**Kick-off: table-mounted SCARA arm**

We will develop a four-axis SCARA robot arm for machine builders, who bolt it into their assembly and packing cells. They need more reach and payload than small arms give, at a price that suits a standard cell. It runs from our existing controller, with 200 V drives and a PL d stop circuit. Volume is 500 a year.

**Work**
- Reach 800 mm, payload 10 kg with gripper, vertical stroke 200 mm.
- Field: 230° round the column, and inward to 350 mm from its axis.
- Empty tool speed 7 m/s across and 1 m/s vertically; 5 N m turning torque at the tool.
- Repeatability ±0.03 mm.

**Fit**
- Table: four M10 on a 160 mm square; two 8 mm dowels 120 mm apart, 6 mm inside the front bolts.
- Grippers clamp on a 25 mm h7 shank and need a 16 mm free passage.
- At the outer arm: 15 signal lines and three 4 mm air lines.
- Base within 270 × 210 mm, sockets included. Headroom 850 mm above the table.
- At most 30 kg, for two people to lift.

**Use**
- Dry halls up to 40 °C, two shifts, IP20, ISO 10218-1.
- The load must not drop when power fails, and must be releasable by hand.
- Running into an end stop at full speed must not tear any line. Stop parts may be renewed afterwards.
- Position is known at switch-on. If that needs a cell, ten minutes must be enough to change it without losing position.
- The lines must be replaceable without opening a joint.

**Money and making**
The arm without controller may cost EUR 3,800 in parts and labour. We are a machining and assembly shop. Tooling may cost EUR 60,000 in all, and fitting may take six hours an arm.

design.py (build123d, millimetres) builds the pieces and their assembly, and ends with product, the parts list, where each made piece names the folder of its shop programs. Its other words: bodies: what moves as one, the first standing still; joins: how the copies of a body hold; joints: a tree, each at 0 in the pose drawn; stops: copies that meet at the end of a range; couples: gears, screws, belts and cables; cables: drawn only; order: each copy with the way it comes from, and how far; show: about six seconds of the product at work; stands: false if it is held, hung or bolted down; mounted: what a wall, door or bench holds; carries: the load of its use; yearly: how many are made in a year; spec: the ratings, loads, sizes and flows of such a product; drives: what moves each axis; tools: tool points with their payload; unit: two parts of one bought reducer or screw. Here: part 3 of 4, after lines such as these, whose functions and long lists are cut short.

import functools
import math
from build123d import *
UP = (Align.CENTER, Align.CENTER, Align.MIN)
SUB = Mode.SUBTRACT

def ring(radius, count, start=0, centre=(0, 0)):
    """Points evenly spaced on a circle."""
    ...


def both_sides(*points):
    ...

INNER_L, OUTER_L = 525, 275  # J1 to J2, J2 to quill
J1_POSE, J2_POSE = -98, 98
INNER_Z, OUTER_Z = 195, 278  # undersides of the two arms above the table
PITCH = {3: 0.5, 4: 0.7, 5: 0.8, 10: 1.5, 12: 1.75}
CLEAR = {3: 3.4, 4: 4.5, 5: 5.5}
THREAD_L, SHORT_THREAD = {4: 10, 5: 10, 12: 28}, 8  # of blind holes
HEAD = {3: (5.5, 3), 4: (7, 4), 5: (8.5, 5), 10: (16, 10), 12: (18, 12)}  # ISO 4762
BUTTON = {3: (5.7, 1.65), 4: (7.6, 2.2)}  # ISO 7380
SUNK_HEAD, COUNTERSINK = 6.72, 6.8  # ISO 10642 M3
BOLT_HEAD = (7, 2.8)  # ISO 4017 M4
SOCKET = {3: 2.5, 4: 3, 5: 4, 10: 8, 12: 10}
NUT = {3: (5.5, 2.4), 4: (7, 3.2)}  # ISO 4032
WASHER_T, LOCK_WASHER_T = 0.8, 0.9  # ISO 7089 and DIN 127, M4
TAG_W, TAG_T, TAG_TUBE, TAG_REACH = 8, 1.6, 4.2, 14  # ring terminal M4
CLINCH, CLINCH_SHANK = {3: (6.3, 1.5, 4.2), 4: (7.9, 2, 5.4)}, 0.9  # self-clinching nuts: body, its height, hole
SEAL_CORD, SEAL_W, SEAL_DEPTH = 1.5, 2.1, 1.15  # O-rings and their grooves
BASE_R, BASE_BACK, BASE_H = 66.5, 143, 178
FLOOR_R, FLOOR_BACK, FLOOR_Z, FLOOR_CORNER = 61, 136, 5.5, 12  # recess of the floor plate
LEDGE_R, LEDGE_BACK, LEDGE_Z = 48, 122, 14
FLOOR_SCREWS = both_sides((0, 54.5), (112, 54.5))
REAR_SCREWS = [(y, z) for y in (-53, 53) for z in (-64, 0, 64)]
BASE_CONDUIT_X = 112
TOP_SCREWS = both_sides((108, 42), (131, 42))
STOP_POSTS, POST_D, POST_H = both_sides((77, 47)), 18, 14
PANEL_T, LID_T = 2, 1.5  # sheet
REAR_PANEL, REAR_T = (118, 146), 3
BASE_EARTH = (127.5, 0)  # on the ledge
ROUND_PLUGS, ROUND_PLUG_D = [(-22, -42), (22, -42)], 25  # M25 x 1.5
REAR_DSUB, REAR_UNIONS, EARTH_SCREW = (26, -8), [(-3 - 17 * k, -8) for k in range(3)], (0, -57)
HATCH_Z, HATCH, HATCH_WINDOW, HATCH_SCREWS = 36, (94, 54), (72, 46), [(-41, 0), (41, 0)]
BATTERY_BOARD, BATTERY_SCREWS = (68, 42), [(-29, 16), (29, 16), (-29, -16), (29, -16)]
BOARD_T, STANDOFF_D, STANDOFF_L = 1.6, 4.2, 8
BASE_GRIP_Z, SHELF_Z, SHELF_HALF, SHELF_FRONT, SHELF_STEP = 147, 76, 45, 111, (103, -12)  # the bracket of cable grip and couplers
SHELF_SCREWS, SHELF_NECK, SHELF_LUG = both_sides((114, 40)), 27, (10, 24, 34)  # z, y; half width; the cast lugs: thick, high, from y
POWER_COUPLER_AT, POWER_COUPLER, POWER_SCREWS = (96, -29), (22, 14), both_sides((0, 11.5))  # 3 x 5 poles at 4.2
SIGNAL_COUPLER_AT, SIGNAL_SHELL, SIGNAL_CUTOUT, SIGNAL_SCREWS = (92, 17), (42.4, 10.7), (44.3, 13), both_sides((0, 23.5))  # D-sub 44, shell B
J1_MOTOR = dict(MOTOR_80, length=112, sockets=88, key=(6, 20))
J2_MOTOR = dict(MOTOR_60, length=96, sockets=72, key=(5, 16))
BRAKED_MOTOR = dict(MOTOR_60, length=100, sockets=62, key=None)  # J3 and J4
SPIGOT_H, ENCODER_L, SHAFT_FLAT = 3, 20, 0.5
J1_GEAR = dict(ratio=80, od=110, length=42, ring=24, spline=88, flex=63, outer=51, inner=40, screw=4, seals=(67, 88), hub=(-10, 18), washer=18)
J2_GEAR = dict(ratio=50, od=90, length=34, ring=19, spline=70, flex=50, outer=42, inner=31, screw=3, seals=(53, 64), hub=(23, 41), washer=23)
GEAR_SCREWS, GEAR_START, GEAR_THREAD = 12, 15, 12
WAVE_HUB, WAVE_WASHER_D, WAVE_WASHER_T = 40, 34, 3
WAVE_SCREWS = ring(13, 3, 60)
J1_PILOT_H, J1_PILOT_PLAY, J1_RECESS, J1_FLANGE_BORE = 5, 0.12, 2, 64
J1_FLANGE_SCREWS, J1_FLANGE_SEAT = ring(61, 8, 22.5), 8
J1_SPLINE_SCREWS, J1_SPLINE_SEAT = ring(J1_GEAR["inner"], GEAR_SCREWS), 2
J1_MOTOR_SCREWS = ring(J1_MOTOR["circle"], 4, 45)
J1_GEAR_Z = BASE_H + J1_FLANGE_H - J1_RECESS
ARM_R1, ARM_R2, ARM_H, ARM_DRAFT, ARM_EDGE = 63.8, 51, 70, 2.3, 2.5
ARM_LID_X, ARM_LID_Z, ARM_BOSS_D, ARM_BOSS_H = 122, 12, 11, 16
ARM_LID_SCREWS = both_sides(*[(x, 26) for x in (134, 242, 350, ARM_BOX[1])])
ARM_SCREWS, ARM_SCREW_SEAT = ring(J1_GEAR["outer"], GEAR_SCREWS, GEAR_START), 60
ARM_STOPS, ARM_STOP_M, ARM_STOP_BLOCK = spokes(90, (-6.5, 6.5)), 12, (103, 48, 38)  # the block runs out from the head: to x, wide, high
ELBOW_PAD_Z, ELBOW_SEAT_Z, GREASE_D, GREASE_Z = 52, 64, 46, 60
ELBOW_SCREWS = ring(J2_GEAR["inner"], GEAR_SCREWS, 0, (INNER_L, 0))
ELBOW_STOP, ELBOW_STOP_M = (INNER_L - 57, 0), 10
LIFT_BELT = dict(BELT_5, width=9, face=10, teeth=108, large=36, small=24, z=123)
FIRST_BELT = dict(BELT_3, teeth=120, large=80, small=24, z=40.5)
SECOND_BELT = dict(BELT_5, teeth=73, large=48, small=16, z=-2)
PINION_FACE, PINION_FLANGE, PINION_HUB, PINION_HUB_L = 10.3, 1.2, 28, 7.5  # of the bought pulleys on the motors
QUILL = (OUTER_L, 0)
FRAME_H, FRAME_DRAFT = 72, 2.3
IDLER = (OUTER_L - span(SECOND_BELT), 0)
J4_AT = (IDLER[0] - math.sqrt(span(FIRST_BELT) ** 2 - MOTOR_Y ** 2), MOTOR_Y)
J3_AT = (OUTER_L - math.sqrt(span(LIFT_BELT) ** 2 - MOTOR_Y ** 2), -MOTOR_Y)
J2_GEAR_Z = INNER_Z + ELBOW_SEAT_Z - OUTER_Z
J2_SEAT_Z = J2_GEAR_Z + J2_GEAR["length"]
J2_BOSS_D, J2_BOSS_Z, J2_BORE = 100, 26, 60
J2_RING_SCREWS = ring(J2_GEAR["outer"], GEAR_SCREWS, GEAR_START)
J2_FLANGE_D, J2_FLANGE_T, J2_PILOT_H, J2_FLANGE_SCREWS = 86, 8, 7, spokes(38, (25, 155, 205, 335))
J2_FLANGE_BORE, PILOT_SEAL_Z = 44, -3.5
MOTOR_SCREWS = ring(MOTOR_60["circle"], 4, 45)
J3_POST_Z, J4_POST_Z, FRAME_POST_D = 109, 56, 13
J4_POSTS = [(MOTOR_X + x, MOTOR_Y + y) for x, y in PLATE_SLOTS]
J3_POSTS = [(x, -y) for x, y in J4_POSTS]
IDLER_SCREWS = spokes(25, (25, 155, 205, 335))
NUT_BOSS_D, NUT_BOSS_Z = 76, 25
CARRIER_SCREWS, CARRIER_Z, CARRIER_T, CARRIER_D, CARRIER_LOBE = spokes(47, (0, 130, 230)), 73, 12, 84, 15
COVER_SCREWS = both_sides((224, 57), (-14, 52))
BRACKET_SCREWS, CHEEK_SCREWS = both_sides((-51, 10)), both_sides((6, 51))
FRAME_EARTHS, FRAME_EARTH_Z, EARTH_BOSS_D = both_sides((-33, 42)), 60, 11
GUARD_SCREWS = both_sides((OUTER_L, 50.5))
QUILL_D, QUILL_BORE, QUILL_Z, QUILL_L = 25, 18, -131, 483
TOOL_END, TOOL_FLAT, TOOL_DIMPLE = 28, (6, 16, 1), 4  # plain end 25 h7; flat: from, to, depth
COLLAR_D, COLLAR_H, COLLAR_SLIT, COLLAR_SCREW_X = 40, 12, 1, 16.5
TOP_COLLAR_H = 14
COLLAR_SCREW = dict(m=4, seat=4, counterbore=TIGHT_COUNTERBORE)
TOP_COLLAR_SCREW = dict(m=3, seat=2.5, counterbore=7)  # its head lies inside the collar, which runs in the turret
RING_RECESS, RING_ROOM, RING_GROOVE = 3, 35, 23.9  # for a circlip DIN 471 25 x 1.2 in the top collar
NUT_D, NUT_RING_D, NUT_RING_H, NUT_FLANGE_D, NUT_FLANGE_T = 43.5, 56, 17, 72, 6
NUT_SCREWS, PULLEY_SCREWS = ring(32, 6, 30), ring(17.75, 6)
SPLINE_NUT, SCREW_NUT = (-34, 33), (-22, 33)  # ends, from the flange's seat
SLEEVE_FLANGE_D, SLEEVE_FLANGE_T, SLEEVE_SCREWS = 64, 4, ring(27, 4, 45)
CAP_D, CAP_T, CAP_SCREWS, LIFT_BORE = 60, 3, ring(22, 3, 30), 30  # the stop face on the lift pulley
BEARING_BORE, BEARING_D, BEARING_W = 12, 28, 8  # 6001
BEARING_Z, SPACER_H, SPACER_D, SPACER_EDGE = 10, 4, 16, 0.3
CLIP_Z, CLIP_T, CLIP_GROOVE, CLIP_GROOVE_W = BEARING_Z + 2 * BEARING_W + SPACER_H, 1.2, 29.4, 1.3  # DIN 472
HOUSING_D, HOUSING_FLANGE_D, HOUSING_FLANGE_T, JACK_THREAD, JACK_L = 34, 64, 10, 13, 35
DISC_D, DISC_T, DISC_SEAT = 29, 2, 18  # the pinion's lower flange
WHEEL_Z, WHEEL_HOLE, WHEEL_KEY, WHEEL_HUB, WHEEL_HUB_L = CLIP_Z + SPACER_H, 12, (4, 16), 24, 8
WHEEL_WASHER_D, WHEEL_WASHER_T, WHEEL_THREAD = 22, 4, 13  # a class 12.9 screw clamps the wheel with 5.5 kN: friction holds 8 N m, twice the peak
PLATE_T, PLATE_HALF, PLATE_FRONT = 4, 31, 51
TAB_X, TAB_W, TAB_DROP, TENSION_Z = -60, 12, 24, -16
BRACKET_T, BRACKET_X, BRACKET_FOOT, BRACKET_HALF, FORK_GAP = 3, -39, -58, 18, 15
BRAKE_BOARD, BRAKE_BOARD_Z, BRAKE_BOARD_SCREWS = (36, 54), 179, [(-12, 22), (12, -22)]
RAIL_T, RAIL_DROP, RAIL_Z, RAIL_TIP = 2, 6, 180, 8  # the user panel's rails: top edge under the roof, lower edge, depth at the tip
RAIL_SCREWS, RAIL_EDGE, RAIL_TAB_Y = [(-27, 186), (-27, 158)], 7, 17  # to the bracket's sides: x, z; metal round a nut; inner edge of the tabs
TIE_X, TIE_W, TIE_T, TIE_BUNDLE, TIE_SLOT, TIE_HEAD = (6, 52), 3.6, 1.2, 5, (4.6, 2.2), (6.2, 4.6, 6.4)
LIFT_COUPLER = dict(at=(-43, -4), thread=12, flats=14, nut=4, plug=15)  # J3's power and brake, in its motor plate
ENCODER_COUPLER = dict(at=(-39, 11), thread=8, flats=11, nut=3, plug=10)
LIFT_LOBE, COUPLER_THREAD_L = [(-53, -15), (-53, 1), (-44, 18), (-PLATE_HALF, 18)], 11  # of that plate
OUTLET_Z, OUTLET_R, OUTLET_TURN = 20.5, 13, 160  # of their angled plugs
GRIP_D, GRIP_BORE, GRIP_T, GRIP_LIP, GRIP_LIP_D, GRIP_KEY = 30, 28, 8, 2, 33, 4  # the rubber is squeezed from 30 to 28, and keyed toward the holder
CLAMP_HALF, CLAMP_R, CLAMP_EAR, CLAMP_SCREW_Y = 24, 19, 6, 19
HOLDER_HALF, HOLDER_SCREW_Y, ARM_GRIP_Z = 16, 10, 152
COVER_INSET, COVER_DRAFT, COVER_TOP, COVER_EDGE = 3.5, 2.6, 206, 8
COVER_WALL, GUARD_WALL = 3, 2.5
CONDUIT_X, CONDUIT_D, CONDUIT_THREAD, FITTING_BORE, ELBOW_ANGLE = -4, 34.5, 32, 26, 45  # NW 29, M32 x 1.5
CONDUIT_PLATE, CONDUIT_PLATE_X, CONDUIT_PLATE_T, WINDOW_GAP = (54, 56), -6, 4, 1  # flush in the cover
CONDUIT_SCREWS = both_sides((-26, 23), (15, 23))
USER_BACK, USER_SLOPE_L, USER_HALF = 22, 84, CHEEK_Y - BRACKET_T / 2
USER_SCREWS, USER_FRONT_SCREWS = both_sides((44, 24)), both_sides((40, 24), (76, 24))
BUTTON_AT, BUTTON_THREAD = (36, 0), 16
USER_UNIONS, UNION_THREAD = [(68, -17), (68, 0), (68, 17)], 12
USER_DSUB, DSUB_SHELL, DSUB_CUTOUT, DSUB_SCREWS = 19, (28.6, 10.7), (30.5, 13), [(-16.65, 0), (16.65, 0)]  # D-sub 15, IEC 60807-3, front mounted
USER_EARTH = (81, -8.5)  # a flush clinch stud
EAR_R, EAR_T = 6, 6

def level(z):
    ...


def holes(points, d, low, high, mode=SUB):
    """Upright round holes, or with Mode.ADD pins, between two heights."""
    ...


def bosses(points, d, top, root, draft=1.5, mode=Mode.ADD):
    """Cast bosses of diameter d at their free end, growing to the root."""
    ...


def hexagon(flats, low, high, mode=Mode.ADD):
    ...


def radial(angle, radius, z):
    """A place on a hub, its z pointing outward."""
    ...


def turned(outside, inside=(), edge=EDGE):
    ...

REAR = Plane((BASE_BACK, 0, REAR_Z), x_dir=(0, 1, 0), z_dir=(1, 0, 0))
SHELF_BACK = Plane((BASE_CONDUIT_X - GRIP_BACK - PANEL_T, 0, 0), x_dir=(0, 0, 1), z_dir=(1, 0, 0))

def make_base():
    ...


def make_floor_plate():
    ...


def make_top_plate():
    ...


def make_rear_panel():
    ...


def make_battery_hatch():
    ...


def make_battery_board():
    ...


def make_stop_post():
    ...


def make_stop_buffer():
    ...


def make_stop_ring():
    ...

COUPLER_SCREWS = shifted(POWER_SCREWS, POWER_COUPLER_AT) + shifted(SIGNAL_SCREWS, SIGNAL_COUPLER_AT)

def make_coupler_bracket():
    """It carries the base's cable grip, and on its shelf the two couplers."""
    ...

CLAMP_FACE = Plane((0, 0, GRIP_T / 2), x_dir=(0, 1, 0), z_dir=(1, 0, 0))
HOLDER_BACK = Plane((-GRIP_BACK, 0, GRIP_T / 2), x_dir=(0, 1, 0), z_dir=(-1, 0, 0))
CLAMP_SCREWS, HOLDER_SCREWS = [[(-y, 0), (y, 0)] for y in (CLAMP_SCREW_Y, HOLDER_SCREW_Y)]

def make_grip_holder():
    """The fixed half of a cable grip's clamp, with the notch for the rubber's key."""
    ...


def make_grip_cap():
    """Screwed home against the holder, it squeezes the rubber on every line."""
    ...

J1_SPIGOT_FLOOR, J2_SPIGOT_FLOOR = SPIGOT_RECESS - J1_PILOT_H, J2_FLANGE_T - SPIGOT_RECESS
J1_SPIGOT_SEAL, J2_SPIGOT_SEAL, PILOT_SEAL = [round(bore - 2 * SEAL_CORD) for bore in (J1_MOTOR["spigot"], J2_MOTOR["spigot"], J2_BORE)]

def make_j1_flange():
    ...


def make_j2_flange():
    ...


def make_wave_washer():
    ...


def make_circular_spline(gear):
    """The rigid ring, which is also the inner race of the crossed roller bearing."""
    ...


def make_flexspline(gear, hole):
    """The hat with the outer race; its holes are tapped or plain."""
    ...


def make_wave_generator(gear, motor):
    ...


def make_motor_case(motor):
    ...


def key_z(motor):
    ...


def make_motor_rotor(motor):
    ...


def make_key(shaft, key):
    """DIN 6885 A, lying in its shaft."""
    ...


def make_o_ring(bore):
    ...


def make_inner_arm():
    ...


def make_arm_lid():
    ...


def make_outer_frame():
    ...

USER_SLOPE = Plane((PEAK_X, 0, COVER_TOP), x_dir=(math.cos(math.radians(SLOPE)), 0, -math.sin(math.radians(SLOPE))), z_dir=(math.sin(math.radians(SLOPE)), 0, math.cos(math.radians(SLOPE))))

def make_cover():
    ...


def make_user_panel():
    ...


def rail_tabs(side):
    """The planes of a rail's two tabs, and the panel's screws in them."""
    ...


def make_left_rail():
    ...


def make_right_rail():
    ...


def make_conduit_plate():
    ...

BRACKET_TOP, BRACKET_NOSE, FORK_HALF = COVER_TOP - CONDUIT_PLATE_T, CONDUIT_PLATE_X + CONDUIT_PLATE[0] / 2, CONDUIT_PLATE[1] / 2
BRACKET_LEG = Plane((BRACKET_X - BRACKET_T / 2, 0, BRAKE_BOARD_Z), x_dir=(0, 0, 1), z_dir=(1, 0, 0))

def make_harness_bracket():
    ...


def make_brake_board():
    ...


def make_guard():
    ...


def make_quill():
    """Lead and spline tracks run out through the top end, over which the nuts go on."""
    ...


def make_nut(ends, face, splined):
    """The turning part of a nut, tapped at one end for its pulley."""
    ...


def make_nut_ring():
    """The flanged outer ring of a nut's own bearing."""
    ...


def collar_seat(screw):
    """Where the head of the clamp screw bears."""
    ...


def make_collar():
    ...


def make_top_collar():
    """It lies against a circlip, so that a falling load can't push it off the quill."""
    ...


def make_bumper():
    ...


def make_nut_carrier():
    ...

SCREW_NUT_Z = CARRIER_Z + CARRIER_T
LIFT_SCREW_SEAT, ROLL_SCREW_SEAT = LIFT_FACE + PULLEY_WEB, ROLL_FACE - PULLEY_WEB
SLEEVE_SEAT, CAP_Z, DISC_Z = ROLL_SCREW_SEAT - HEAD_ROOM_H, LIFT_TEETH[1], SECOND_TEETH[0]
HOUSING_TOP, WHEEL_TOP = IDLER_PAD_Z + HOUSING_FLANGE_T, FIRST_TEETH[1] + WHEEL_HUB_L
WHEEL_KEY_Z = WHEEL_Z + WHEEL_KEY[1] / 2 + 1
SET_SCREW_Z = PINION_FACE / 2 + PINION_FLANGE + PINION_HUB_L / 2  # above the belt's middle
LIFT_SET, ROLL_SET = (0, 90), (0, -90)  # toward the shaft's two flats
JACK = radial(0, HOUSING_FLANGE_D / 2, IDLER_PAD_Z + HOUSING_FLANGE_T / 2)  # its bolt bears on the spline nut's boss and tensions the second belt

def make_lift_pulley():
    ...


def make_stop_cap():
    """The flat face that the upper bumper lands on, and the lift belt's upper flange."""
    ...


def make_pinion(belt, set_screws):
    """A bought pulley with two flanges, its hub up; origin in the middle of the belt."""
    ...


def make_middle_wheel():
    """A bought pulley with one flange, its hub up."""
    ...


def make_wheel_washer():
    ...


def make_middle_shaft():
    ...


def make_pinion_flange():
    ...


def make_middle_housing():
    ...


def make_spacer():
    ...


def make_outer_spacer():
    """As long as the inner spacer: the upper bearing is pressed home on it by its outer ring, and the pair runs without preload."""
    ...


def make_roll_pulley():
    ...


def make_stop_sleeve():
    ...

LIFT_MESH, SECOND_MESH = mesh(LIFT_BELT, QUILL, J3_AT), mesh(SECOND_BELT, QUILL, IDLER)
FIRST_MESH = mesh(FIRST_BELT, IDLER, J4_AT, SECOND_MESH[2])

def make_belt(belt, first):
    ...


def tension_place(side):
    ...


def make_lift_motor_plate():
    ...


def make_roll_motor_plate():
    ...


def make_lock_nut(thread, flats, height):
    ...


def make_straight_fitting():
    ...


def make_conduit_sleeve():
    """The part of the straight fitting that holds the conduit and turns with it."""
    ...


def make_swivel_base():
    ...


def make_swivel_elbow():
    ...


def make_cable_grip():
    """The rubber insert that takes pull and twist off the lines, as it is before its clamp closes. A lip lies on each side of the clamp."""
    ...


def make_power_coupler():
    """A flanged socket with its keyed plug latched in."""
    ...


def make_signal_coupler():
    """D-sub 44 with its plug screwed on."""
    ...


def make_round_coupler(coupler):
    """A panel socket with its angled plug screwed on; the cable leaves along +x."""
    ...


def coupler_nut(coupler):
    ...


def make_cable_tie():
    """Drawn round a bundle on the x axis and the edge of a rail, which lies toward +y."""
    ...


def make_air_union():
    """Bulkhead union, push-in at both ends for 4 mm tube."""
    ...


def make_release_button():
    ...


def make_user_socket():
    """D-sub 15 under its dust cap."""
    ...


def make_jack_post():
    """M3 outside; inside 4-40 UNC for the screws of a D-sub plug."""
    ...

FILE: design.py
def make_round_socket():
    with BuildPart() as socket:
        revolve(turned([(20, -22, -12), (ROUND_PLUG_D, -12, 0), (32, 0, 3), (26, 3, 20)], [(0, -22, 6), (21, 6, 20)]), Axis.Z)
        with Locations((10.5, 0, 6)):  # key
            Box(2, 2, 13, align=UP)
        holes(ring(6.5, 8), 1.5, 6, 14, Mode.ADD)
    return socket.part


# ======== Standard parts
@functools.cache
def make_screw(m, length):
    """ISO 4762."""
    with BuildPart() as screw:
        revolve(turned([(m, -length, 0), (HEAD[m][0], 0, HEAD[m][1])], edge=0.2), Axis.Z)
        with BuildSketch(level(HEAD[m][1])):
            RegularPolygon(SOCKET[m] / 2, 6, major_radius=False)
        extrude(amount=-0.55 * m, mode=SUB)
    return screw.part


@functools.cache
def make_button_screw(m, length):
    """ISO 7380."""
    r, h = BUTTON[m][0] / 2, BUTTON[m][1]
    with BuildPart() as screw:
        with BuildSketch(Plane.XZ):
            Polygon((0, -length), (m / 2, -length), (m / 2, 0), (r, 0), (r, 0.15 * h), (0.8 * r, 0.6 * h), (0.45 * r, h), (0, h), align=None)
        revolve(axis=Axis.Z)
        with BuildSketch(level(h)):
            RegularPolygon(SOCKET[m] / 2 - 0.25, 6, major_radius=False)
        extrude(amount=-0.6 * h, mode=SUB)
    return screw.part


@functools.cache
def make_set_screw(length):
    """ISO 4026 M4."""
    with BuildPart() as screw:
        revolve(turned([(4, -length, 0)], edge=0.4), Axis.Z)
        with BuildSketch():
            RegularPolygon(1, 6, major_radius=False)
        extrude(amount=-2, mode=SUB)
    return screw.part


@functools.cache
def make_sunk_screw(length):
    """ISO 10642 M3."""
    with BuildPart() as screw:
        holes([(0, 0)], 3, -length, 0, Mode.ADD)
        bosses([(0, 0)], 3, (3 - SUNK_HEAD) / 2, 0, 45)
        hexagon(2, -1.1, 0, SUB)
    return screw.part


@functools.cache
def make_bolt(length):
    """ISO 4017 M4."""
    with BuildPart() as bolt:
        hexagon(BOLT_HEAD[0], 0, BOLT_HEAD[1])
        revolve(turned([(4, -length, 1)], edge=0.4), Axis.Z)
    return bolt.part


def make_stud(length):
    """Self-clinching, M4."""
    with BuildPart() as stud:
        Cylinder(2, length, align=UP)
        chamfer(stud.edges().sort_by(Axis.Z)[-1], 0.4)
    return stud.part


def make_ring(outside, bore, height):
    with BuildPart() as washer:
        Cylinder(outside / 2, height, align=UP)
        Hole(bore / 2)
    return washer.part


def make_earth_tag():
    """Bare ring terminal; the wire leaves along +x."""
    with BuildPart() as tag:
        with BuildSketch():
            SlotCenterPoint((2, 0), (4, 0), TAG_W)
            Circle(4.3 / 2, mode=SUB)
        extrude(amount=TAG_T)
        with BuildSketch(Plane.YZ.offset(TAG_REACH)):
            with Locations((0, TAG_TUBE / 2 + 0.05)):
                Circle(TAG_TUBE / 2)
                Circle(1.3, mode=SUB)
        extrude(amount=-8)
    return tag.part


def make_bearing_ring(outside, bore):
    with BuildPart() as race:
        revolve(turned([(outside, 0, BEARING_W)], [(bore, 0, BEARING_W)], 0.3), Axis.Z)
    return race.part


def make_circlip():
    """DIN 472 28 x 1.2."""
    with BuildPart() as clip:
        with BuildSketch():
            Circle(CLIP_GROOVE / 2)
            with Locations((0.5, 0)):
                Circle(12.3, mode=SUB)
            with Locations(*both_sides((11.5, 5))):
                Circle(2.1)
                Circle(1, mode=SUB)
            Rectangle(20, 6, align=(Align.MIN, Align.CENTER), mode=SUB)
        extrude(amount=CLIP_T)
    return clip.part


def make_quill_circlip():
    """DIN 471 25 x 1.2."""
    with BuildPart() as clip:
        with BuildSketch():
            with Locations((-0.6, 0)):
                Circle(RING_GROOVE / 2 + 2.4)
            with Locations(*both_sides((13.4, 4.2))):
                Circle(2.2)
                Circle(1, mode=SUB)
            Circle(RING_GROOVE / 2, mode=SUB)
            Rectangle(20, 4.2, align=(Align.MIN, Align.CENTER), mode=SUB)
        extrude(amount=CLIP_T)
    return clip.part


@functools.cache
def make_clinch_nut(m):
    body, height, shank = CLINCH[m]
    with BuildPart() as nut:
        Cylinder(body / 2, height, align=UP)
        holes([(0, 0)], shank, -CLINCH_SHANK, 0, Mode.ADD)
        holes([(0, 0)], m, -CLINCH_SHANK, height)
    return nut.part


# ======== Where the pieces stand
BASE = Location()
INNER = Location((0, 0, INNER_Z), (0, 0, 180 + J1_POSE))
OUTER = INNER * Location((INNER_L, 0, OUTER_Z - INNER_Z), (0, 0, J2_POSE))
FLIP, HALF_TURN = Rot(180, 0, 0), Rot(0, 0, 180)
PANEL = Location(REAR)
HATCH_AT = PANEL * Pos(0, HATCH_Z, REAR_T)
BATTERY_AT = HATCH_AT * Pos(0, 0, LID_T - STANDOFF_L) * FLIP
J1_UNIT, J1_MOTOR_AT = Pos(0, 0, J1_GEAR_Z), Pos(0, 0, BASE_H - J1_PILOT_H)
J2_SPLINE, J2_UNIT = INNER * Pos(INNER_L, 0, ELBOW_SEAT_Z), OUTER * Pos(0, 0, J2_GEAR_Z)
J2_MOTOR_AT = OUTER * Pos(0, 0, J2_BOSS_Z + J2_FLANGE_T) * FLIP
J3, J4, NOSE, MIDDLE = [OUTER * Pos(*at, 0) for at in (J3_AT, J4_AT, QUILL, IDLER)]
J3_PLATE, J4_PLATE = J3 * Pos(0, 0, J3_POST_Z), J4 * Pos(0, 0, J4_POST_Z)
J3_MOTOR_AT, J4_MOTOR_AT = J3_PLATE * HALF_TURN, J4_PLATE * Pos(0, 0, PLATE_T) * HALF_TURN * FLIP
J3_ROTOR, J4_ROTOR, MIDDLE_ROTOR = J3 * Rot(0, 0, LIFT_MESH[2] - 90), J4 * Rot(0, 0, FIRST_MESH[2]), MIDDLE * Rot(0, 0, SECOND_MESH[2])
USER_TOP = COVER_TOP + LID_T
USER_FRONT = OUTER * Location(USER_SLOPE)
USER_SOCKET_AT, REAR_SOCKET_AT = USER_FRONT * Location((USER_DSUB, 0, LID_T), (0, 0, 90)), PANEL * Pos(*REAR_DSUB, REAR_T)
BRAKE_BOARD_AT = OUTER * Location(BRACKET_LEG) * Pos(0, 0, STANDOFF_L)
SWIVEL = OUTER * Pos(CONDUIT_X, 0, COVER_TOP)
ELBOW = Location(SWIVEL.position, (0, 0, math.degrees(math.atan2(-SWIVEL.position.Y, BASE_CONDUIT_X - SWIVEL.position.X))))
ARCH_PLANE = Location((BASE_CONDUIT_X, 0, 0), ELBOW.orientation)  # its -x runs from the base's fitting to the elbow
BASE_FITTING = Pos(BASE_CONDUIT_X, 0, BASE_H)
GRIPS = [Pos(BASE_CONDUIT_X, 0, BASE_GRIP_Z), OUTER * Pos(CONDUIT_X, 0, ARM_GRIP_Z + GRIP_T) * FLIP]  # keyed so that the lines lie straight with J1 and J2 at zero
POWER_COUPLER_ON, SIGNAL_COUPLER_ON = [Pos(*at, SHELF_Z) for at in (POWER_COUPLER_AT, SIGNAL_COUPLER_AT)]
LIFT_COUPLER_ON, ENCODER_COUPLER_ON = [J3_PLATE * Location((*coupler["at"], PLATE_T), (0, 0, OUTLET_TURN)) for coupler in (LIFT_COUPLER, ENCODER_COUPLER)]
RAIL_SEATS = [OUTER * Location((x, side * USER_HALF, z), (-side * 90, 0, 0)) for side in (1, -1) for x, z in RAIL_SCREWS]  # z points outward
TIES = [OUTER * Location((x, side * (USER_HALF - RAIL_T - TIE_BUNDLE / 2), RAIL_Z + TIE_BUNDLE / 2), (90 - side * 90, 0, 0)) for side in (1, -1) for x in TIE_X]
EARTH_TAGS = [PANEL * Location((*EARTH_SCREW, 0), (180, 0, -90)), Location((*BASE_EARTH, LEDGE_Z), (0, 0, 180)),
              *[OUTER * Location((x, y, FRAME_EARTH_Z), (0, 0, -math.copysign(90, y))) for x, y in FRAME_EARTHS], OUTER * Location((*USER_EARTH, COVER_TOP), (180, 0, -90))]
EARTH_STACK = Pos(0, 0, TAG_T + LOCK_WASHER_T)
USER_HOLES = [(OUTER, USER_SCREWS, COVER_TOP), (USER_FRONT, USER_FRONT_SCREWS, 0)]
COLLAR_HEIGHTS = (QUILL_Z + TOOL_END, QUILL_Z + QUILL_L - TOP_COLLAR_H)
COLLARS = [NOSE * Pos(0, 0, z) for z in COLLAR_HEIGHTS]
BEARINGS = (BEARING_Z, BEARING_Z + BEARING_W + SPACER_H)
SEAL_SINK = SEAL_DEPTH - SEAL_CORD / 2
TENSION_L, SET_L = 16, 6
SET_R = BRAKED_MOTOR["shaft"] / 2 - SHAFT_FLAT + SET_L
TENSION_TIP = J4_POSTS[2][0] - FRAME_POST_D / 2 + TENSION_Z * math.tan(math.radians(1.2))
JACK_TIP = OUTER_L - IDLER[0] - (NUT_BOSS_D + HOUSING_FLANGE_D) / 2 - (NUT_BOSS_Z - JACK.position.Z + BOLT_HEAD[0] / math.sqrt(3)) * math.tan(math.radians(1.5))
SUNK = Pos(0, 0, (SUNK_HEAD - COUNTERSINK) / 2)
LIFT_PINION_AT, ROLL_PINION_AT, DISC_AT = J3_ROTOR * Pos(0, 0, LIFT_BELT["z"]), J4_ROTOR * Pos(0, 0, FIRST_BELT["z"]), MIDDLE * Pos(0, 0, DISC_Z) * FLIP
TENSIONERS = [(J3_PLATE * Location(tension_place(-1)), J3_AT[0]), (J4_PLATE * Location(tension_place(1)), J4_AT[0])]


def down(frame, points, z):
    """Places for screws that point down, and for what stands upright."""
    return [frame * Pos(x, y, z) for x, y in points]

def up(frame, points, z):
    return [at * FLIP for at in down(frame, points, z)]


if __name__ == "__main__":
    wave_washer, bumper, jack_post, cable_tie = make_wave_washer(), make_bumper(), make_jack_post(), make_cable_tie()
    cable_grip, grip_holder, grip_cap = make_cable_grip(), make_grip_holder(), make_grip_cap()
    union, union_nut, conduit_nut = make_air_union(), make_lock_nut(UNION_THREAD, 14, 4), make_lock_nut(CONDUIT_THREAD, 36, 6)
    washer, clinch_post, nut_ring, user_socket = make_ring(9, 4.3, WASHER_T), make_ring(STANDOFF_D, 3, STANDOFF_L), make_nut_ring(), make_user_socket()
    assembly = Compound(children=[
        # Base
        BASE * make_base(),  # Base-1
        Pos(0, 0, FLOOR_Z - LID_T) * make_floor_plate(),  # Floor plate-1
        *[at * make_button_screw(4, 10) for at in up(BASE, FLOOR_SCREWS, FLOOR_Z - LID_T)],  # Floor screw
        Pos(0, 0, BASE_H - PANEL_T) * make_top_plate(),  # Top plate-1
        *[at * make_button_screw(4, 8) for at in down(BASE, TOP_SCREWS, BASE_H)],  # Top plate screw
        BASE_FITTING * make_straight_fitting(),  # Conduit fitting-1
        BASE_FITTING * make_conduit_sleeve(),  # Conduit sleeve-1
        BASE_FITTING * Pos(0, 0, -PANEL_T) * FLIP * conduit_nut,  # Conduit nut-1
        *[at * make_stop_post() for at in down(BASE, STOP_POSTS, BASE_H)],  # Stop post
        BASE * make_coupler_bracket(),  # Coupler bracket-1
        *[at * make_screw(4, 10) for at in down(Location(SHELF_BACK), SHELF_SCREWS, PANEL_T)],  # Coupler bracket screw
        POWER_COUPLER_ON * make_power_coupler(),  # Power coupler-1
        SIGNAL_COUPLER_ON * make_signal_coupler(),  # Signal coupler-1
        *[at * make_button_screw(3, 8) for at in down(POWER_COUPLER_ON, POWER_SCREWS, 2)],  # Coupler screw
        *[at * jack_post for at in down(SIGNAL_COUPLER_ON, SIGNAL_SCREWS, 1)],  # Coupler jack post
        *[at * make_lock_nut(3, *NUT[3]) for at in up(BASE, COUPLER_SCREWS, SHELF_Z - PANEL_T)],  # Coupler nut
        PANEL * make_rear_panel(),  # Rear panel-1
        *[at * make_button_screw(4, 10) for at in down(PANEL, REAR_SCREWS, REAR_T)],  # Rear panel screw
        PANEL * Pos(*ROUND_PLUGS[0], REAR_T) * make_round_socket(),  # Power socket-1
        PANEL * Pos(*ROUND_PLUGS[1], REAR_T) * make_round_socket(),  # Signal socket-1
        *[at * make_lock_nut(ROUND_PLUG_D, 30, 5) for at in up(PANEL, ROUND_PLUGS, 0)],  # Socket nut
        REAR_SOCKET_AT * user_socket,  # User socket-1
        *[at * jack_post for at in down(REAR_SOCKET_AT, DSUB_SCREWS, 1)],  # Rear jack post
        *[at * union for at in down(PANEL, REAR_UNIONS, REAR_T)],  # Rear air union
        *[at * union_nut for at in up(PANEL, REAR_UNIONS, 0)],  # Rear union nut
        *[at * make_earth_tag() for at in EARTH_TAGS],  # Earth tag
        PANEL * Pos(*EARTH_SCREW, REAR_T) * make_button_screw(4, 10),  # Earth stud-1
        *[at * Pos(0, 0, TAG_T) * make_ring(7.6, 4.1, LOCK_WASHER_T) for at in EARTH_TAGS],  # Earth washer
        *[at * EARTH_STACK * make_lock_nut(4, *NUT[4]) for at in EARTH_TAGS[::4]],  # Earth nut
        *[at * EARTH_STACK * make_screw(4, 10) for at in EARTH_TAGS[1:4]],  # Earth screw
        HATCH_AT * make_battery_hatch(),  # Battery hatch-1
        *[at * make_button_screw(3, 5) for at in down(HATCH_AT, HATCH_SCREWS, LID_T)],  # Hatch screw
        *[at * clinch_post for at in up(HATCH_AT, BATTERY_SCREWS, LID_T)],  # Hatch standoff
        BATTERY_AT * make_battery_board(),  # Battery board-1
        *[at * make_button_screw(3, 6) for at in down(BATTERY_AT, BATTERY_SCREWS, BOARD_T)],  # Battery board screw
        # J1
        Pos(0, 0, BASE_H) * make_j1_flange(),  # J1 flange-1
        *[at * make_screw(5, 16) for at in down(BASE, J1_FLANGE_SCREWS, BASE_H + J1_FLANGE_SEAT)],  # J1 flange screw
        J1_UNIT * make_circular_spline(J1_GEAR),  # J1 circular spline-1
        INNER * Pos(0, 0, J1_GEAR_Z - INNER_Z) * make_flexspline(J1_GEAR, 4),  # J1 flexspline-1
        J1_UNIT * make_wave_generator(J1_GEAR, J1_MOTOR),  # J1 wave generator-1
        J1_UNIT * Pos(0, 0, SEAL_SINK) * make_o_ring(J1_GEAR["seals"][0]),  # J1 lower O-ring-1
        J1_UNIT * Pos(0, 0, J1_GEAR["length"] - SEAL_SINK) * make_o_ring(J1_GEAR["seals"][1]),  # J1 upper O-ring-1
        *[at * make_screw(4, 20) for at in up(BASE, J1_SPLINE_SCREWS, BASE_H + J1_SPLINE_SEAT)],  # J1 spline screw
        Pos(0, 0, BASE_H + J1_SPIGOT_FLOOR - SEAL_DEPTH / 2) * make_o_ring(J1_SPIGOT_SEAL),  # J1 motor O-ring-1
        J1_MOTOR_AT * make_motor_case(J1_MOTOR),  # J1 motor-1
        J1_MOTOR_AT * make_motor_rotor(J1_MOTOR),  # J1 rotor-1
        *[at * make_screw(5, 16) for at in up(J1_MOTOR_AT, J1_MOTOR_SCREWS, -J1_MOTOR["ear"])],  # J1 motor screw
        J1_MOTOR_AT * Pos(0, 0, key_z(J1_MOTOR)) * make_key(J1_MOTOR["shaft"], J1_MOTOR["key"]),  # J1 key-1
        J1_UNIT * Pos(0, 0, J1_GEAR["washer"]) * wave_washer,  # Wave washer plate-1
        J1_UNIT * Pos(0, 0, J1_GEAR["washer"] + WAVE_WASHER_T) * make_screw(4, 12),  # Shaft screw-1
        *[at * make_screw(3, 10) for at in down(J1_UNIT, WAVE_SCREWS, J1_GEAR["washer"] + WAVE_WASHER_T)],  # J1 wave screw
        # Inner arm
        INNER * make_inner_arm(),  # Inner arm-1
        *[at * make_screw(4, 35) for at in down(INNER, ARM_SCREWS, ARM_SCREW_SEAT)],  # Arm screw
        *[at * make_screw(ARM_STOP_M, 25) for at in up(INNER, ARM_STOPS, 0)],  # Stop screw
        INNER * FLIP * make_stop_buffer(),  # Stop buffer-1
        INNER * Pos(*ELBOW_STOP, ARM_H) * make_screw(ELBOW_STOP_M, 20),  # Elbow stop screw-1
        INNER * Pos(*ELBOW_STOP, ARM_H) * make_stop_ring(),  # Stop ring-1
        INNER * Pos(0, 0, ARM_LID_Z - LID_T) * make_arm_lid(),  # Arm lid-1
        *[at * make_button_screw(4, 8) for at in up(INNER, ARM_LID_SCREWS, ARM_LID_Z - LID_T)],  # Arm lid screw
        # J2
        J2_SPLINE * make_circular_spline(J2_GEAR),  # J2 circular spline-1
        J2_UNIT * make_flexspline(J2_GEAR, CLEAR[3]),  # J2 flexspline-1
        J2_UNIT * make_wave_generator(J2_GEAR, J2_MOTOR),  # J2 wave generator-1
        J2_SPLINE * Pos(0, 0, SEAL_SINK) * make_o_ring(J2_GEAR["seals"][0]),  # J2 lower O-ring-1
        J2_UNIT * Pos(0, 0, J2_GEAR["length"] - SEAL_SINK) * make_o_ring(J2_GEAR["seals"][1]),  # J2 upper O-ring-1
        *[at * make_screw(3, 20) for at in up(INNER, ELBOW_SCREWS, ELBOW_PAD_Z)],  # J2 spline screw
        *[at * make_screw(3, 25) for at in up(OUTER, J2_RING_SCREWS, J2_SEAT_Z - J2_GEAR["ring"])],  # J2 ring screw
        OUTER * Pos(0, 0, J2_BOSS_Z) * make_j2_flange(),  # J2 flange-1
        *[at * make_screw(4, 16) for at in down(OUTER, J2_FLANGE_SCREWS, J2_BOSS_Z + J2_FLANGE_T)],  # J2 flange screw
        OUTER * Pos(0, 0, J2_BOSS_Z + PILOT_SEAL_Z) * make_o_ring(PILOT_SEAL),  # J2 flange O-ring-1
        OUTER * Pos(0, 0, J2_BOSS_Z + J2_SPIGOT_FLOOR + SEAL_DEPTH / 2) * make_o_ring(J2_SPIGOT_SEAL),  # J2 motor O-ring-1
        J2_MOTOR_AT * make_motor_case(J2_MOTOR),  # J2 motor-1
        J2_MOTOR_AT * make_motor_rotor(J2_MOTOR),  # J2 rotor-1
        *[at * make_screw(4, 12) for at in up(J2_MOTOR_AT, MOTOR_SCREWS, -J2_MOTOR["ear"])],  # J2 motor screw
        J2_MOTOR_AT * Pos(0, 0, key_z(J2_MOTOR)) * make_key(J2_MOTOR["shaft"], J2_MOTOR["key"]),  # J2 key-1
        J2_UNIT * Pos(0, 0, J2_GEAR["washer"]) * FLIP * wave_washer,  # Wave washer plate-2
        J2_UNIT * Pos(0, 0, J2_GEAR["washer"] - WAVE_WASHER_T) * FLIP * make_screw(4, 12),  # Shaft screw-2
        *[at * make_screw(3, 10) for at in up(J2_UNIT, WAVE_SCREWS, J2_GEAR["washer"] - WAVE_WASHER_T)],  # J2 wave screw
        OUTER * make_outer_frame(),  # Outer frame-1
        # J3
        NOSE * Pos(0, 0, CARRIER_Z) * make_nut_carrier(),  # Nut carrier-1
        *[at * make_screw(5, 20) for at in down(NOSE, CARRIER_SCREWS, SCREW_NUT_Z)],  # Carrier screw
        NOSE * Pos(0, 0, SCREW_NUT_Z) * nut_ring,  # Screw nut ring-1
        NOSE * Pos(0, 0, SCREW_NUT_Z) * make_nut(SCREW_NUT, SCREW_NUT[1], False),  # Screw nut-1
        *[at * make_screw(4, 16) for at in down(NOSE, NUT_SCREWS, SCREW_NUT_Z + NUT_FLANGE_T)],  # Upper ring screw
        NOSE * make_lift_pulley(),  # Lift pulley-1
        *[at * make_screw(5, 10) for at in down(NOSE, PULLEY_SCREWS, LIFT_SCREW_SEAT)],  # Lift pulley screw
        NOSE * Pos(0, 0, CAP_Z) * make_stop_cap(),  # Stop cap-1
        *[at * SUNK * make_sunk_screw(10) for at in down(NOSE, CAP_SCREWS, CAP_Z + CAP_T)],  # Cap screw
        NOSE * Location((0, 0, LIFT_BELT["z"]), (0, 0, LIFT_MESH[0])) * make_belt(LIFT_BELT, LIFT_MESH[1]),  # Lift belt-1
        J3_PLATE * make_lift_motor_plate(),  # Lift motor plate-1
        *[at * washer for at in down(OUTER, J3_POSTS, J3_POST_Z + PLATE_T)],  # Lift plate washer
        *[at * make_screw(4, 12) for at in down(OUTER, J3_POSTS, J3_POST_Z + PLATE_T + WASHER_T)],  # Lift plate screw
        J3_MOTOR_AT * make_motor_case(BRAKED_MOTOR),  # J3 motor-1
        J3_ROTOR * Pos(0, 0, J3_POST_Z) * make_motor_rotor(BRAKED_MOTOR),  # J3 rotor-1
        *[at * make_screw(4, 10) for at in up(J3_PLATE, MOTOR_SCREWS, -BRAKED_MOTOR["ear"])],  # J3 motor screw
        LIFT_PINION_AT * make_pinion(LIFT_BELT, LIFT_SET),  # Lift pinion-1
        *[LIFT_PINION_AT * radial(a, SET_R, SET_SCREW_Z) * make_set_screw(SET_L) for a in LIFT_SET],  # Lift set screw
        LIFT_COUPLER_ON * make_round_coupler(LIFT_COUPLER),  # Lift coupler-1
        ENCODER_COUPLER_ON * make_round_coupler(ENCODER_COUPLER),  # Encoder coupler-1
        J3_PLATE * Pos(*LIFT_COUPLER["at"]) * FLIP * coupler_nut(LIFT_COUPLER),  # Lift coupler nut-1
        J3_PLATE * Pos(*ENCODER_COUPLER["at"]) * FLIP * coupler_nut(ENCODER_COUPLER),  # Encoder coupler nut-1
        *[at * Pos(0, 0, x + TAB_X - PLATE_T / 2 + TENSION_L - TENSION_TIP) * make_bolt(TENSION_L) for at, x in TENSIONERS],  # Tension screw
        *[at * Pos(0, 0, -PLATE_T) * FLIP * make_lock_nut(4, *NUT[4]) for at, _ in TENSIONERS],  # Tension nut
        # J4
        NOSE * Pos(0, 0, NUT_BOSS_Z) * nut_ring,  # Spline nut ring-1
        NOSE * Pos(0, 0, NUT_BOSS_Z) * make_nut(SPLINE_NUT, SPLINE_NUT[0], True),  # Spline nut-1
        *[at * make_screw(4, 16) for at in down(NOSE, NUT_SCREWS, NUT_BOSS_Z + NUT_FLANGE_T)],  # Lower ring screw
        NOSE * make_roll_pulley(),  # Roll pulley-1
        *[at * make_screw(5, 10) for at in up(NOSE, PULLEY_SCREWS, ROLL_SCREW_SEAT)],  # Roll pulley screw
        NOSE * make_stop_sleeve(),  # Stop sleeve-1
        *[at * make_button_screw(4, 10) for at in up(NOSE, SLEEVE_SCREWS, SLEEVE_SEAT - SLEEVE_FLANGE_T)],  # Sleeve screw
        NOSE * Location((0, 0, SECOND_BELT["z"]), (0, 0, SECOND_MESH[0])) * make_belt(SECOND_BELT, SECOND_MESH[1]),  # Second belt-1
        MIDDLE * make_middle_housing(),  # Middle housing-1
        *[at * washer for at in down(MIDDLE, IDLER_SCREWS, HOUSING_TOP)],  # Housing washer
        *[at * make_screw(4, 20) for at in down(MIDDLE, IDLER_SCREWS, HOUSING_TOP + WASHER_T)],  # Housing screw
        MIDDLE * JACK * Pos(0, 0, JACK_TIP - BOLT_HEAD[1]) * make_bolt(JACK_L),  # Jack bolt-1
        MIDDLE * JACK * make_lock_nut(4, *NUT[4]),  # Jack nut-1
        *[MIDDLE * Pos(0, 0, z) * make_bearing_ring(BEARING_D, 17.2) for z in BEARINGS],  # Bearing outer ring
        *[MIDDLE * Pos(0, 0, z) * make_bearing_ring(17.1, BEARING_BORE) for z in BEARINGS],  # Bearing inner ring
        *[MIDDLE * Pos(0, 0, z + BEARING_W) * make_spacer() for z in BEARINGS],  # Spacer
        MIDDLE * Pos(0, 0, BEARING_Z + BEARING_W) * make_outer_spacer(),  # Outer spacer-1
        MIDDLE * Pos(0, 0, CLIP_Z) * make_circlip(),  # Circlip-1
        MIDDLE_ROTOR * make_middle_shaft(),  # Middle shaft-1
        DISC_AT * make_pinion_flange(),  # Pinion flange-1
        DISC_AT * Pos(0, 0, DISC_T) * SUNK * make_sunk_screw(8),  # Pinion flange screw-1
        MIDDLE_ROTOR * Pos(0, 0, WHEEL_KEY_Z) * make_key(BEARING_BORE, WHEEL_KEY),  # Wheel key-1
        MIDDLE_ROTOR * make_middle_wheel(),  # Middle wheel-1
        MIDDLE * Pos(0, 0, WHEEL_TOP) * make_wheel_washer(),  # Wheel washer-1
        MIDDLE * Pos(0, 0, WHEEL_TOP + WHEEL_WASHER_T) * make_screw(4, 16),  # Wheel screw-1
        MIDDLE * Location((0, 0, FIRST_BELT["z"]), (0, 0, FIRST_MESH[0])) * make_belt(FIRST_BELT, FIRST_MESH[1]),  # First belt-1
        J4_PLATE * make_roll_motor_plate(),  # Roll motor plate-1
        *[at * washer for at in down(OUTER, J4_POSTS, J4_POST_Z + PLATE_T)],  # Roll plate washer
        *[at * make_screw(4, 12) for at in down(OUTER, J4_POSTS, J4_POST_Z + PLATE_T + WASHER_T)],  # Roll plate screw
        J4_MOTOR_AT * make_motor_case(BRAKED_MOTOR),  # J4 motor-1
        J4_ROTOR * Pos(0, 0, J4_POST_Z + PLATE_T) * FLIP * make_motor_rotor(BRAKED_MOTOR),  # J4 rotor-1
        *[at * make_screw(4, 10) for at in down(J4_PLATE, MOTOR_SCREWS, PLATE_T + BRAKED_MOTOR["ear"])],  # J4 motor screw
        ROLL_PINION_AT * make_pinion(FIRST_BELT, ROLL_SET),  # Roll pinion-1
        *[ROLL_PINION_AT * radial(a, SET_R, SET_SCREW_Z) * make_set_screw(SET_L) for a in ROLL_SET],  # Roll set screw
        # Quill
        NOSE * Pos(0, 0, QUILL_Z) * make_quill(),  # Quill-1
        COLLARS[0] * make_collar(),  # Collar-1
        COLLARS[1] * make_top_collar(),  # Top collar-1
        COLLARS[1] * Pos(0, 0, TOP_COLLAR_H - RING_RECESS) * HALF_TURN * make_quill_circlip(),  # Quill circlip-1
        COLLARS[0] * Location(collar_seat(COLLAR_SCREW)) * make_screw(4, 12),  # Collar screw-1
        COLLARS[1] * Location(collar_seat(TOP_COLLAR_SCREW)) * make_screw(3, 10),  # Top collar screw-1
        *[at * bumper for at in (COLLARS[0] * Pos(0, 0, COLLAR_H), COLLARS[1] * FLIP)],  # Bumper
        # Covers, user panel and harness
        NOSE * make_guard(),  # Guard-1
        *[at * make_button_screw(4, 12) for at in up(OUTER, GUARD_SCREWS, -EAR_T)],  # Guard screw
        OUTER * make_harness_bracket(),  # Harness bracket-1
        *[at * make_screw(4, 10) for at in down(OUTER, BRACKET_SCREWS + CHEEK_SCREWS, FRAME_H + BRACKET_T)],  # Bracket screw
        *[at * grip_holder for at in GRIPS],  # Grip holder
        *[at * make_screw(4, 10) for grip, sheet in zip(GRIPS, (PANEL_T, BRACKET_T)) for at in down(grip * Location(HOLDER_BACK), HOLDER_SCREWS, sheet)],  # Holder screw
        *[at * cable_grip for at in GRIPS],  # Cable grip
        *[at * grip_cap for at in GRIPS],  # Grip cap
        *[at * make_screw(3, 12) for grip in GRIPS for at in down(grip * Location(CLAMP_FACE), CLAMP_SCREWS, CLAMP_EAR)],  # Grip screw
        OUTER * make_left_rail(),  # Left rail-1
        OUTER * make_right_rail(),  # Right rail-1
        *[at * Pos(0, 0, -RAIL_T) * FLIP * make_clinch_nut(4) for at in RAIL_SEATS],  # Rail nut
        *[at * Pos(0, 0, BRACKET_T) * make_button_screw(4, 8) for at in RAIL_SEATS],  # Rail screw
        *[at * make_clinch_nut(3) for side in (1, -1) for plane, screws in rail_tabs(side) for at in up(OUTER * Location(plane), screws, -RAIL_T)],  # Panel nut
        *[at * cable_tie for at in TIES],  # Cable tie
        *[at * clinch_post for at in down(BRAKE_BOARD_AT, BRAKE_BOARD_SCREWS, -STANDOFF_L)],  # Bracket standoff
        BRAKE_BOARD_AT * make_brake_board(),  # Brake board-1
        *[at * make_button_screw(3, 6) for at in down(BRAKE_BOARD_AT, BRAKE_BOARD_SCREWS, BOARD_T)],  # Brake board screw
        OUTER * make_cover(),  # Cover-1
        *[at * washer for at in down(OUTER, COVER_SCREWS, FRAME_H + COVER_WALL)],  # Cover washer
        *[at * make_screw(4, 10) for at in down(OUTER, COVER_SCREWS, FRAME_H + COVER_WALL + WASHER_T)],  # Cover screw
        OUTER * make_user_panel(),  # User panel-1
        OUTER * Pos(*USER_EARTH, USER_TOP) * FLIP * make_stud(10),  # Panel stud-1
        *[at * make_button_screw(3, 6) for frame, points, z in USER_HOLES for at in down(frame, points, z + LID_T)],  # User panel screw
        USER_SOCKET_AT * user_socket,  # User socket-2
        *[at * jack_post for at in down(USER_SOCKET_AT, DSUB_SCREWS, 1)],  # Jack post
        *[at * Rot(0, 0, 30) * make_lock_nut(3, *NUT[3]) for at in up(USER_SOCKET_AT, DSUB_SCREWS, -LID_T)],  # User socket nut
        *[at * union for at in down(OUTER, USER_UNIONS, USER_TOP)],  # Air union
        *[at * union_nut for at in up(OUTER, USER_UNIONS, COVER_TOP)],  # Union nut
        OUTER * Pos(*BUTTON_AT, USER_TOP) * make_release_button(),  # Release button-1
        OUTER * Pos(*BUTTON_AT, COVER_TOP) * FLIP * make_lock_nut(BUTTON_THREAD, 19, 3),  # Button nut-1
        OUTER * Pos(0, 0, BRACKET_TOP) * make_conduit_plate(),  # Conduit plate-1
        *[at * make_button_screw(3, 8) for at in down(OUTER, CONDUIT_SCREWS, COVER_TOP)],  # Conduit plate screw
        SWIVEL * make_swivel_base(),  # Swivel base-1
        ELBOW * make_swivel_elbow(),  # Swivel elbow-1
        SWIVEL * Pos(0, 0, -CONDUIT_PLATE_T) * FLIP * conduit_nut,  # Conduit nut-2
    ])


# ======== The product
def copies(name, count):
    return [f"{name}-{k + 1}" for k in range(count)]


def point(frame, x=0, y=0, z=0):
    return [round(v, 3) for v in (frame * Pos(x, y, z)).position]


def way(frame, x=0, y=0, z=0):
    return [round(v, 5) for v in ((frame * Pos(x, y, z)).position - frame.position).normalized()]


def made(folder, material, finish, **more):
    return {"folder": folder, "material": material, "finish": finish, **more}


def bought(name, material, finish, grams, threads=None):
    return {"bought": name, "material": material, "finish": finish, "grams": grams, **({"threads": threads} if threads else {})}


def threads(points, d, start, end, pitch=None, male=False):
    return [{"male": male, "d": d, "pitch": pitch or PITCH[d], "from": [x, y, start], "to": [x, y, end]} for x, y in points]


def screws(standard, finish="blackened steel", **sizes):
    return {name.replace("_", " "): {"bought": f"{standard} {size}", "finish": finish} for name, size in sizes.items()}


def o_ring(bore):
    return {"bought": f"ORING {bore}x{SEAL_CORD}", "material": "rubber NBR"}


def reducer(axis, gear, name, grams, tapped_ring):
    ring_threads = threads(ring(gear["outer"], GEAR_SCREWS, GEAR_START), gear["screw"], gear["length"], gear["length"] - gear["ring"])
    washer_threads = threads(WAVE_SCREWS, 3, gear["washer"], gear["washer"] + (9 if gear["washer"] == gear["hub"][0] else -9))
    return {f"{axis} circular spline": bought(name, "alloy steel", "dark steel", grams[0], threads(ring(gear["inner"], GEAR_SCREWS), gear["screw"], 0, GEAR_THREAD)),
            f"{axis} flexspline": bought(name, "alloy steel", "bright steel", grams[1], ring_threads if tapped_ring else None),
            f"{axis} wave generator": bought(name, "alloy steel", "bright steel", grams[2], washer_threads),
            f"{axis} lower O-ring": o_ring(gear["seals"][0]), f"{axis} upper O-ring": o_ring(gear["seals"][1])}


def servo(axis, motor, name, grams):
    end = threads([(0, 0)], 4, motor["reach"], motor["reach"] - 11) if motor["key"] else None
    return {f"{axis} motor": bought(name, "aluminium, iron and copper", "black paint", grams[0]), f"{axis} rotor": bought(name, "steel", "bright steel", grams[1], end)}

def panel_part(name, material, finish, grams, d, pitch, length):
    return bought(name, material, finish, grams, threads([(0, 0)], d, 0, -length, pitch, True))


def panel_nut(d, pitch, height, material, finish, grams):
    return bought(f"lock nut M{d} x {pitch}", material, finish, grams, threads([(0, 0)], d, 0, height, pitch))


def timing_belt(belt, grams):
    name = f"timing belt round-tooth {belt['pitch']} mm, {belt['width']} wide, endless, {belt['pitch'] * belt['teeth']} long, {belt['teeth']} teeth"
    return {**bought(name, "rubber", "black rubber", grams), "flexible": True}


def pinion(belt, set_screws, grams):
    name = f"timing pulley HTD {belt['pitch']}M, zero-backlash grooves, {belt['small']} teeth, {belt['width']} mm belt, bore {BRAKED_MOTOR['shaft']}"
    ends = [[point(radial(a, d / 2, SET_SCREW_Z)) for d in (PINION_HUB, BRAKED_MOTOR["shaft"])] for a in set_screws]
    return bought(name, "aluminium 6061", "aluminium", grams, [{"male": False, "d": 4, "pitch": PITCH[4], "from": a, "to": b} for a, b in ends])


WHITE, ZINC = "#f2f2f2 paint", "zinc steel"
CAST, BAR, SHEET = "aluminium A356", "aluminium 6061-T6", "steel DC01"
SCREW_SPLINE = "ball screw spline 25 x 25, hollow, two rotary nuts on their own bearings"
SWIVEL_FITTING, STRAIGHT_FITTING = "swivelling conduit elbow 45 deg, NW 29, M32 x 1.5", "swivelling straight conduit fitting, NW 29, M32 x 1.5"
BRAKED_SERVO = "AC servo motor 200 V 200 W, 0.64 N m, 5000 rpm, 60 flange, 23-bit absolute encoder, 24 V brake 1.27 N m"
JACK_POST = bought("D-sub jack post, 4-40 UNC inside, M3 x 6 outside", "brass", "nickel", 0.9, threads([(0, 0)], 3, 0, -6, male=True))
AIR_UNION = panel_part("push-in bulkhead union for 4 mm tube, M12 x 1", "brass", "nickel", 18, UNION_THREAD, 1, 14)
PIECES = {
    "Base": made("base", CAST, WHITE),
    "Inner arm": made("inner_arm", CAST, WHITE),
    "Outer frame": made("outer_frame", CAST, WHITE),
    "Cover": made("cover", "ABS V0", "#f2f2f2 plastic"),
    "Guard": made("guard", "ABS", "#1fa5ad plastic"),
    "Floor plate": made("floor_plate", "aluminium 5052-H32", "aluminium"),
    "Top plate": made("top_plate", SHEET, WHITE),
    "Rear panel": made("rear_panel", SHEET, WHITE),
    "Battery hatch": made("battery_hatch", SHEET, WHITE),
    "Arm lid": made("arm_lid", "aluminium 5052-H32", WHITE),
    "User panel": made("user_panel", SHEET, WHITE),
    "Conduit plate": made("conduit_plate", "mild steel S235", WHITE),
    "Harness bracket": made("harness_bracket", "mild steel S235", ZINC),
    "Lift motor plate": made("lift_motor_plate", "mild steel S235", ZINC),
    "Roll motor plate": made("roll_motor_plate", "mild steel S235", ZINC),
    "Coupler bracket": made("coupler_bracket", SHEET, ZINC),
    "Left rail": made("left_rail", "aluminium 5052-H32", "aluminium"),
    "Right rail": made("right_rail", "aluminium 5052-H32", "aluminium"),
    "Grip holder": made("grip_holder", BAR, "aluminium"),
    "Grip cap": made("grip_cap", BAR, "aluminium"),
    "Stop cap": made("stop_cap", "mild steel S235", ZINC),
    "Pinion flange": made("pinion_flange", SHEET, ZINC),
    "J1 flange": made("j1_flange", "steel C45", "nickel"),
    "J2 flange": made("j2_flange", BAR, "aluminium"),
    "Wave washer plate": made("wave_washer", "steel C45", "blackened steel"),
    "Stop post": made("stop_post", "steel C45", WHITE),
    "Stop buffer": made("stop_buffer", "rubber NBR", "grey rubber"),
    "Stop ring": made("stop_ring", "rubber NBR", "light grey rubber"),
    "Nut carrier": made("nut_carrier", BAR, "aluminium"),
    "Lift pulley": made("lift_pulley", BAR, "aluminium"),
    "Roll pulley": made("roll_pulley", BAR, "aluminium"),
    "Middle shaft": made("middle_shaft", "steel C45", "blackened steel"),
    "Middle housing": made("middle_housing", BAR, "aluminium"),
    "Spacer": made("spacer", "steel C45", "blackened steel"),
    "Outer spacer": made("outer_spacer", "steel C45", "blackened steel"),
    "Wheel washer": made("wheel_washer", "steel C45", "blackened steel"),
    "Stop sleeve": made("stop_sleeve", "stainless steel 303", "polished stainless steel"),
    "Collar": made("collar", "stainless steel 303", "polished stainless steel"),
    "Top collar": made("top_collar", "stainless steel 303", "polished stainless steel"),
    "Bumper": made("bumper", "rubber NBR", "grey rubber"),
    "Battery board": made("battery_board", "FR4", "green"),
    "Brake board": made("brake_board", "FR4", "green"),
    **reducer("J1", J1_GEAR, "strain wave reducer, hat unit 25, 80 to 1, 82 N m, with crossed roller bearing", (640, 520, 240), True),
    **reducer("J2", J2_GEAR, "strain wave reducer, hat unit 20, 50 to 1, 33 N m, with crossed roller bearing", (370, 320, 160), False),
    **servo("J1", J1_MOTOR, "AC servo motor 200 V 750 W, 2.39 N m, 5000 rpm, 80 flange, shaft seal, 23-bit absolute encoder", (2000, 600)),
    **servo("J2", J2_MOTOR, "AC servo motor 200 V 400 W, 1.27 N m, 6500 rpm, 60 flange, shaft seal, 23-bit absolute encoder", (950, 300)),
    **servo("J3", BRAKED_MOTOR, BRAKED_SERVO, (980, 240)),
    **servo("J4", BRAKED_MOTOR, BRAKED_SERVO, (980, 240)),
    "J1 motor O-ring": o_ring(J1_SPIGOT_SEAL),
    "J2 motor O-ring": o_ring(J2_SPIGOT_SEAL),
    "J2 flange O-ring": o_ring(PILOT_SEAL),
    "Quill": bought(SCREW_SPLINE, "bearing steel", "polished steel", 820),
    "Screw nut": bought(SCREW_SPLINE, "bearing steel", "bright steel", 300, threads(PULLEY_SCREWS, 5, SCREW_NUT[1], SCREW_NUT[1] - SHORT_THREAD)),
    "Spline nut": bought(SCREW_SPLINE, "bearing steel", "bright steel", 360, threads(PULLEY_SCREWS, 5, SPLINE_NUT[0], SPLINE_NUT[0] + SHORT_THREAD)),
    "Screw nut ring": bought(SCREW_SPLINE, "bearing steel", "bright steel", 180),
    "Spline nut ring": bought(SCREW_SPLINE, "bearing steel", "bright steel", 180),
    "Lift pinion": pinion(LIFT_BELT, LIFT_SET, 39),
    "Roll pinion": pinion(FIRST_BELT, ROLL_SET, 17),
    "Middle wheel": bought("timing pulley HTD 3M, zero-backlash grooves, 80 teeth, 9 mm belt, bore 12 H7 with keyway, four side holes", "aluminium 7075", "aluminium", 132),
    "Lift belt": timing_belt(LIFT_BELT, 18),
    "First belt": timing_belt(FIRST_BELT, 7),
    "Second belt": timing_belt(SECOND_BELT, 21),
    "Bearing outer ring": {"bought": "BEARING 6001"},
    "Bearing inner ring": {"bought": "BEARING 6001"},
    "Circlip": {**bought("bore circlip DIN 472 28 x 1.2, groove 29.4 x 1.3", "spring steel", "black steel", 1.8), "flexible": True},
    "Quill circlip": {**bought("shaft circlip DIN 471 25 x 1.2, groove 23.9 x 1.3", "spring steel", "black steel", 1.8), "flexible": True},
    "J1 key": bought("parallel key DIN6885 A 6 x 6 x 20", "steel C45", "bright steel", 5),
    "J2 key": bought("parallel key DIN6885 A 5 x 5 x 16", "steel C45", "bright steel", 3),
    "Wheel key": bought("parallel key DIN6885 A 4 x 4 x 16", "steel C45", "bright steel", 1.9),
    "Conduit fitting": panel_part(STRAIGHT_FITTING, "PA6", "black plastic", 16, CONDUIT_THREAD, 1.5, 11),
    "Conduit sleeve": bought(STRAIGHT_FITTING, "PA6", "black plastic", 13),
    "Swivel base": panel_part(SWIVEL_FITTING, "PA6", "black plastic", 14, CONDUIT_THREAD, 1.5, 11),
    "Swivel elbow": bought(SWIVEL_FITTING, "PA6", "black plastic", 36),
    "Cable grip": bought("strain relief grommet with two lips and a key, for a 28 clamp 8 wide, slit, 12 holes", "rubber NBR", "black rubber", 8),
    "Cable tie": {**bought("cable tie 3.6 x 140, nylon, 180 N", "PA66", "black plastic", 0.4), "flexible": True},
    "Power coupler": bought("flanged power connector with keyed and latched plug, 15 poles at 4.2 pitch, 600 V 9 A", "PA66", "white plastic", 14),
    "Signal coupler": bought("D-sub 44 high density panel socket with screwed plug, 60 V 3 A", "steel and PBT", "nickel", 26),
    "Lift coupler": panel_part("round power connector M12, M-coded, 6 poles, 630 V 8 A, panel socket with angled plug", "brass and PA66", "black plastic", 22, LIFT_COUPLER["thread"], 1, COUPLER_THREAD_L),
    "Encoder coupler": panel_part("round signal connector M8, A-coded, 8 poles, 30 V 1.5 A, panel socket with angled plug", "brass and PA66", "black plastic", 9, ENCODER_COUPLER["thread"], 1, COUPLER_THREAD_L),
    "Lift coupler nut": panel_nut(LIFT_COUPLER["thread"], 1, LIFT_COUPLER["nut"], "brass", "nickel", 2),
    "Encoder coupler nut": panel_nut(ENCODER_COUPLER["thread"], 1, ENCODER_COUPLER["nut"], "brass", "nickel", 1.4),
    "Conduit nut": panel_nut(CONDUIT_THREAD, 1.5, 6, "brass", "nickel", 16),
    "Power socket": panel_part("circular power connector, 20 poles, 250 V 15 A, keyed, M25 x 1.5", "zinc", "nickel", 70, ROUND_PLUG_D, 1.5, 12),
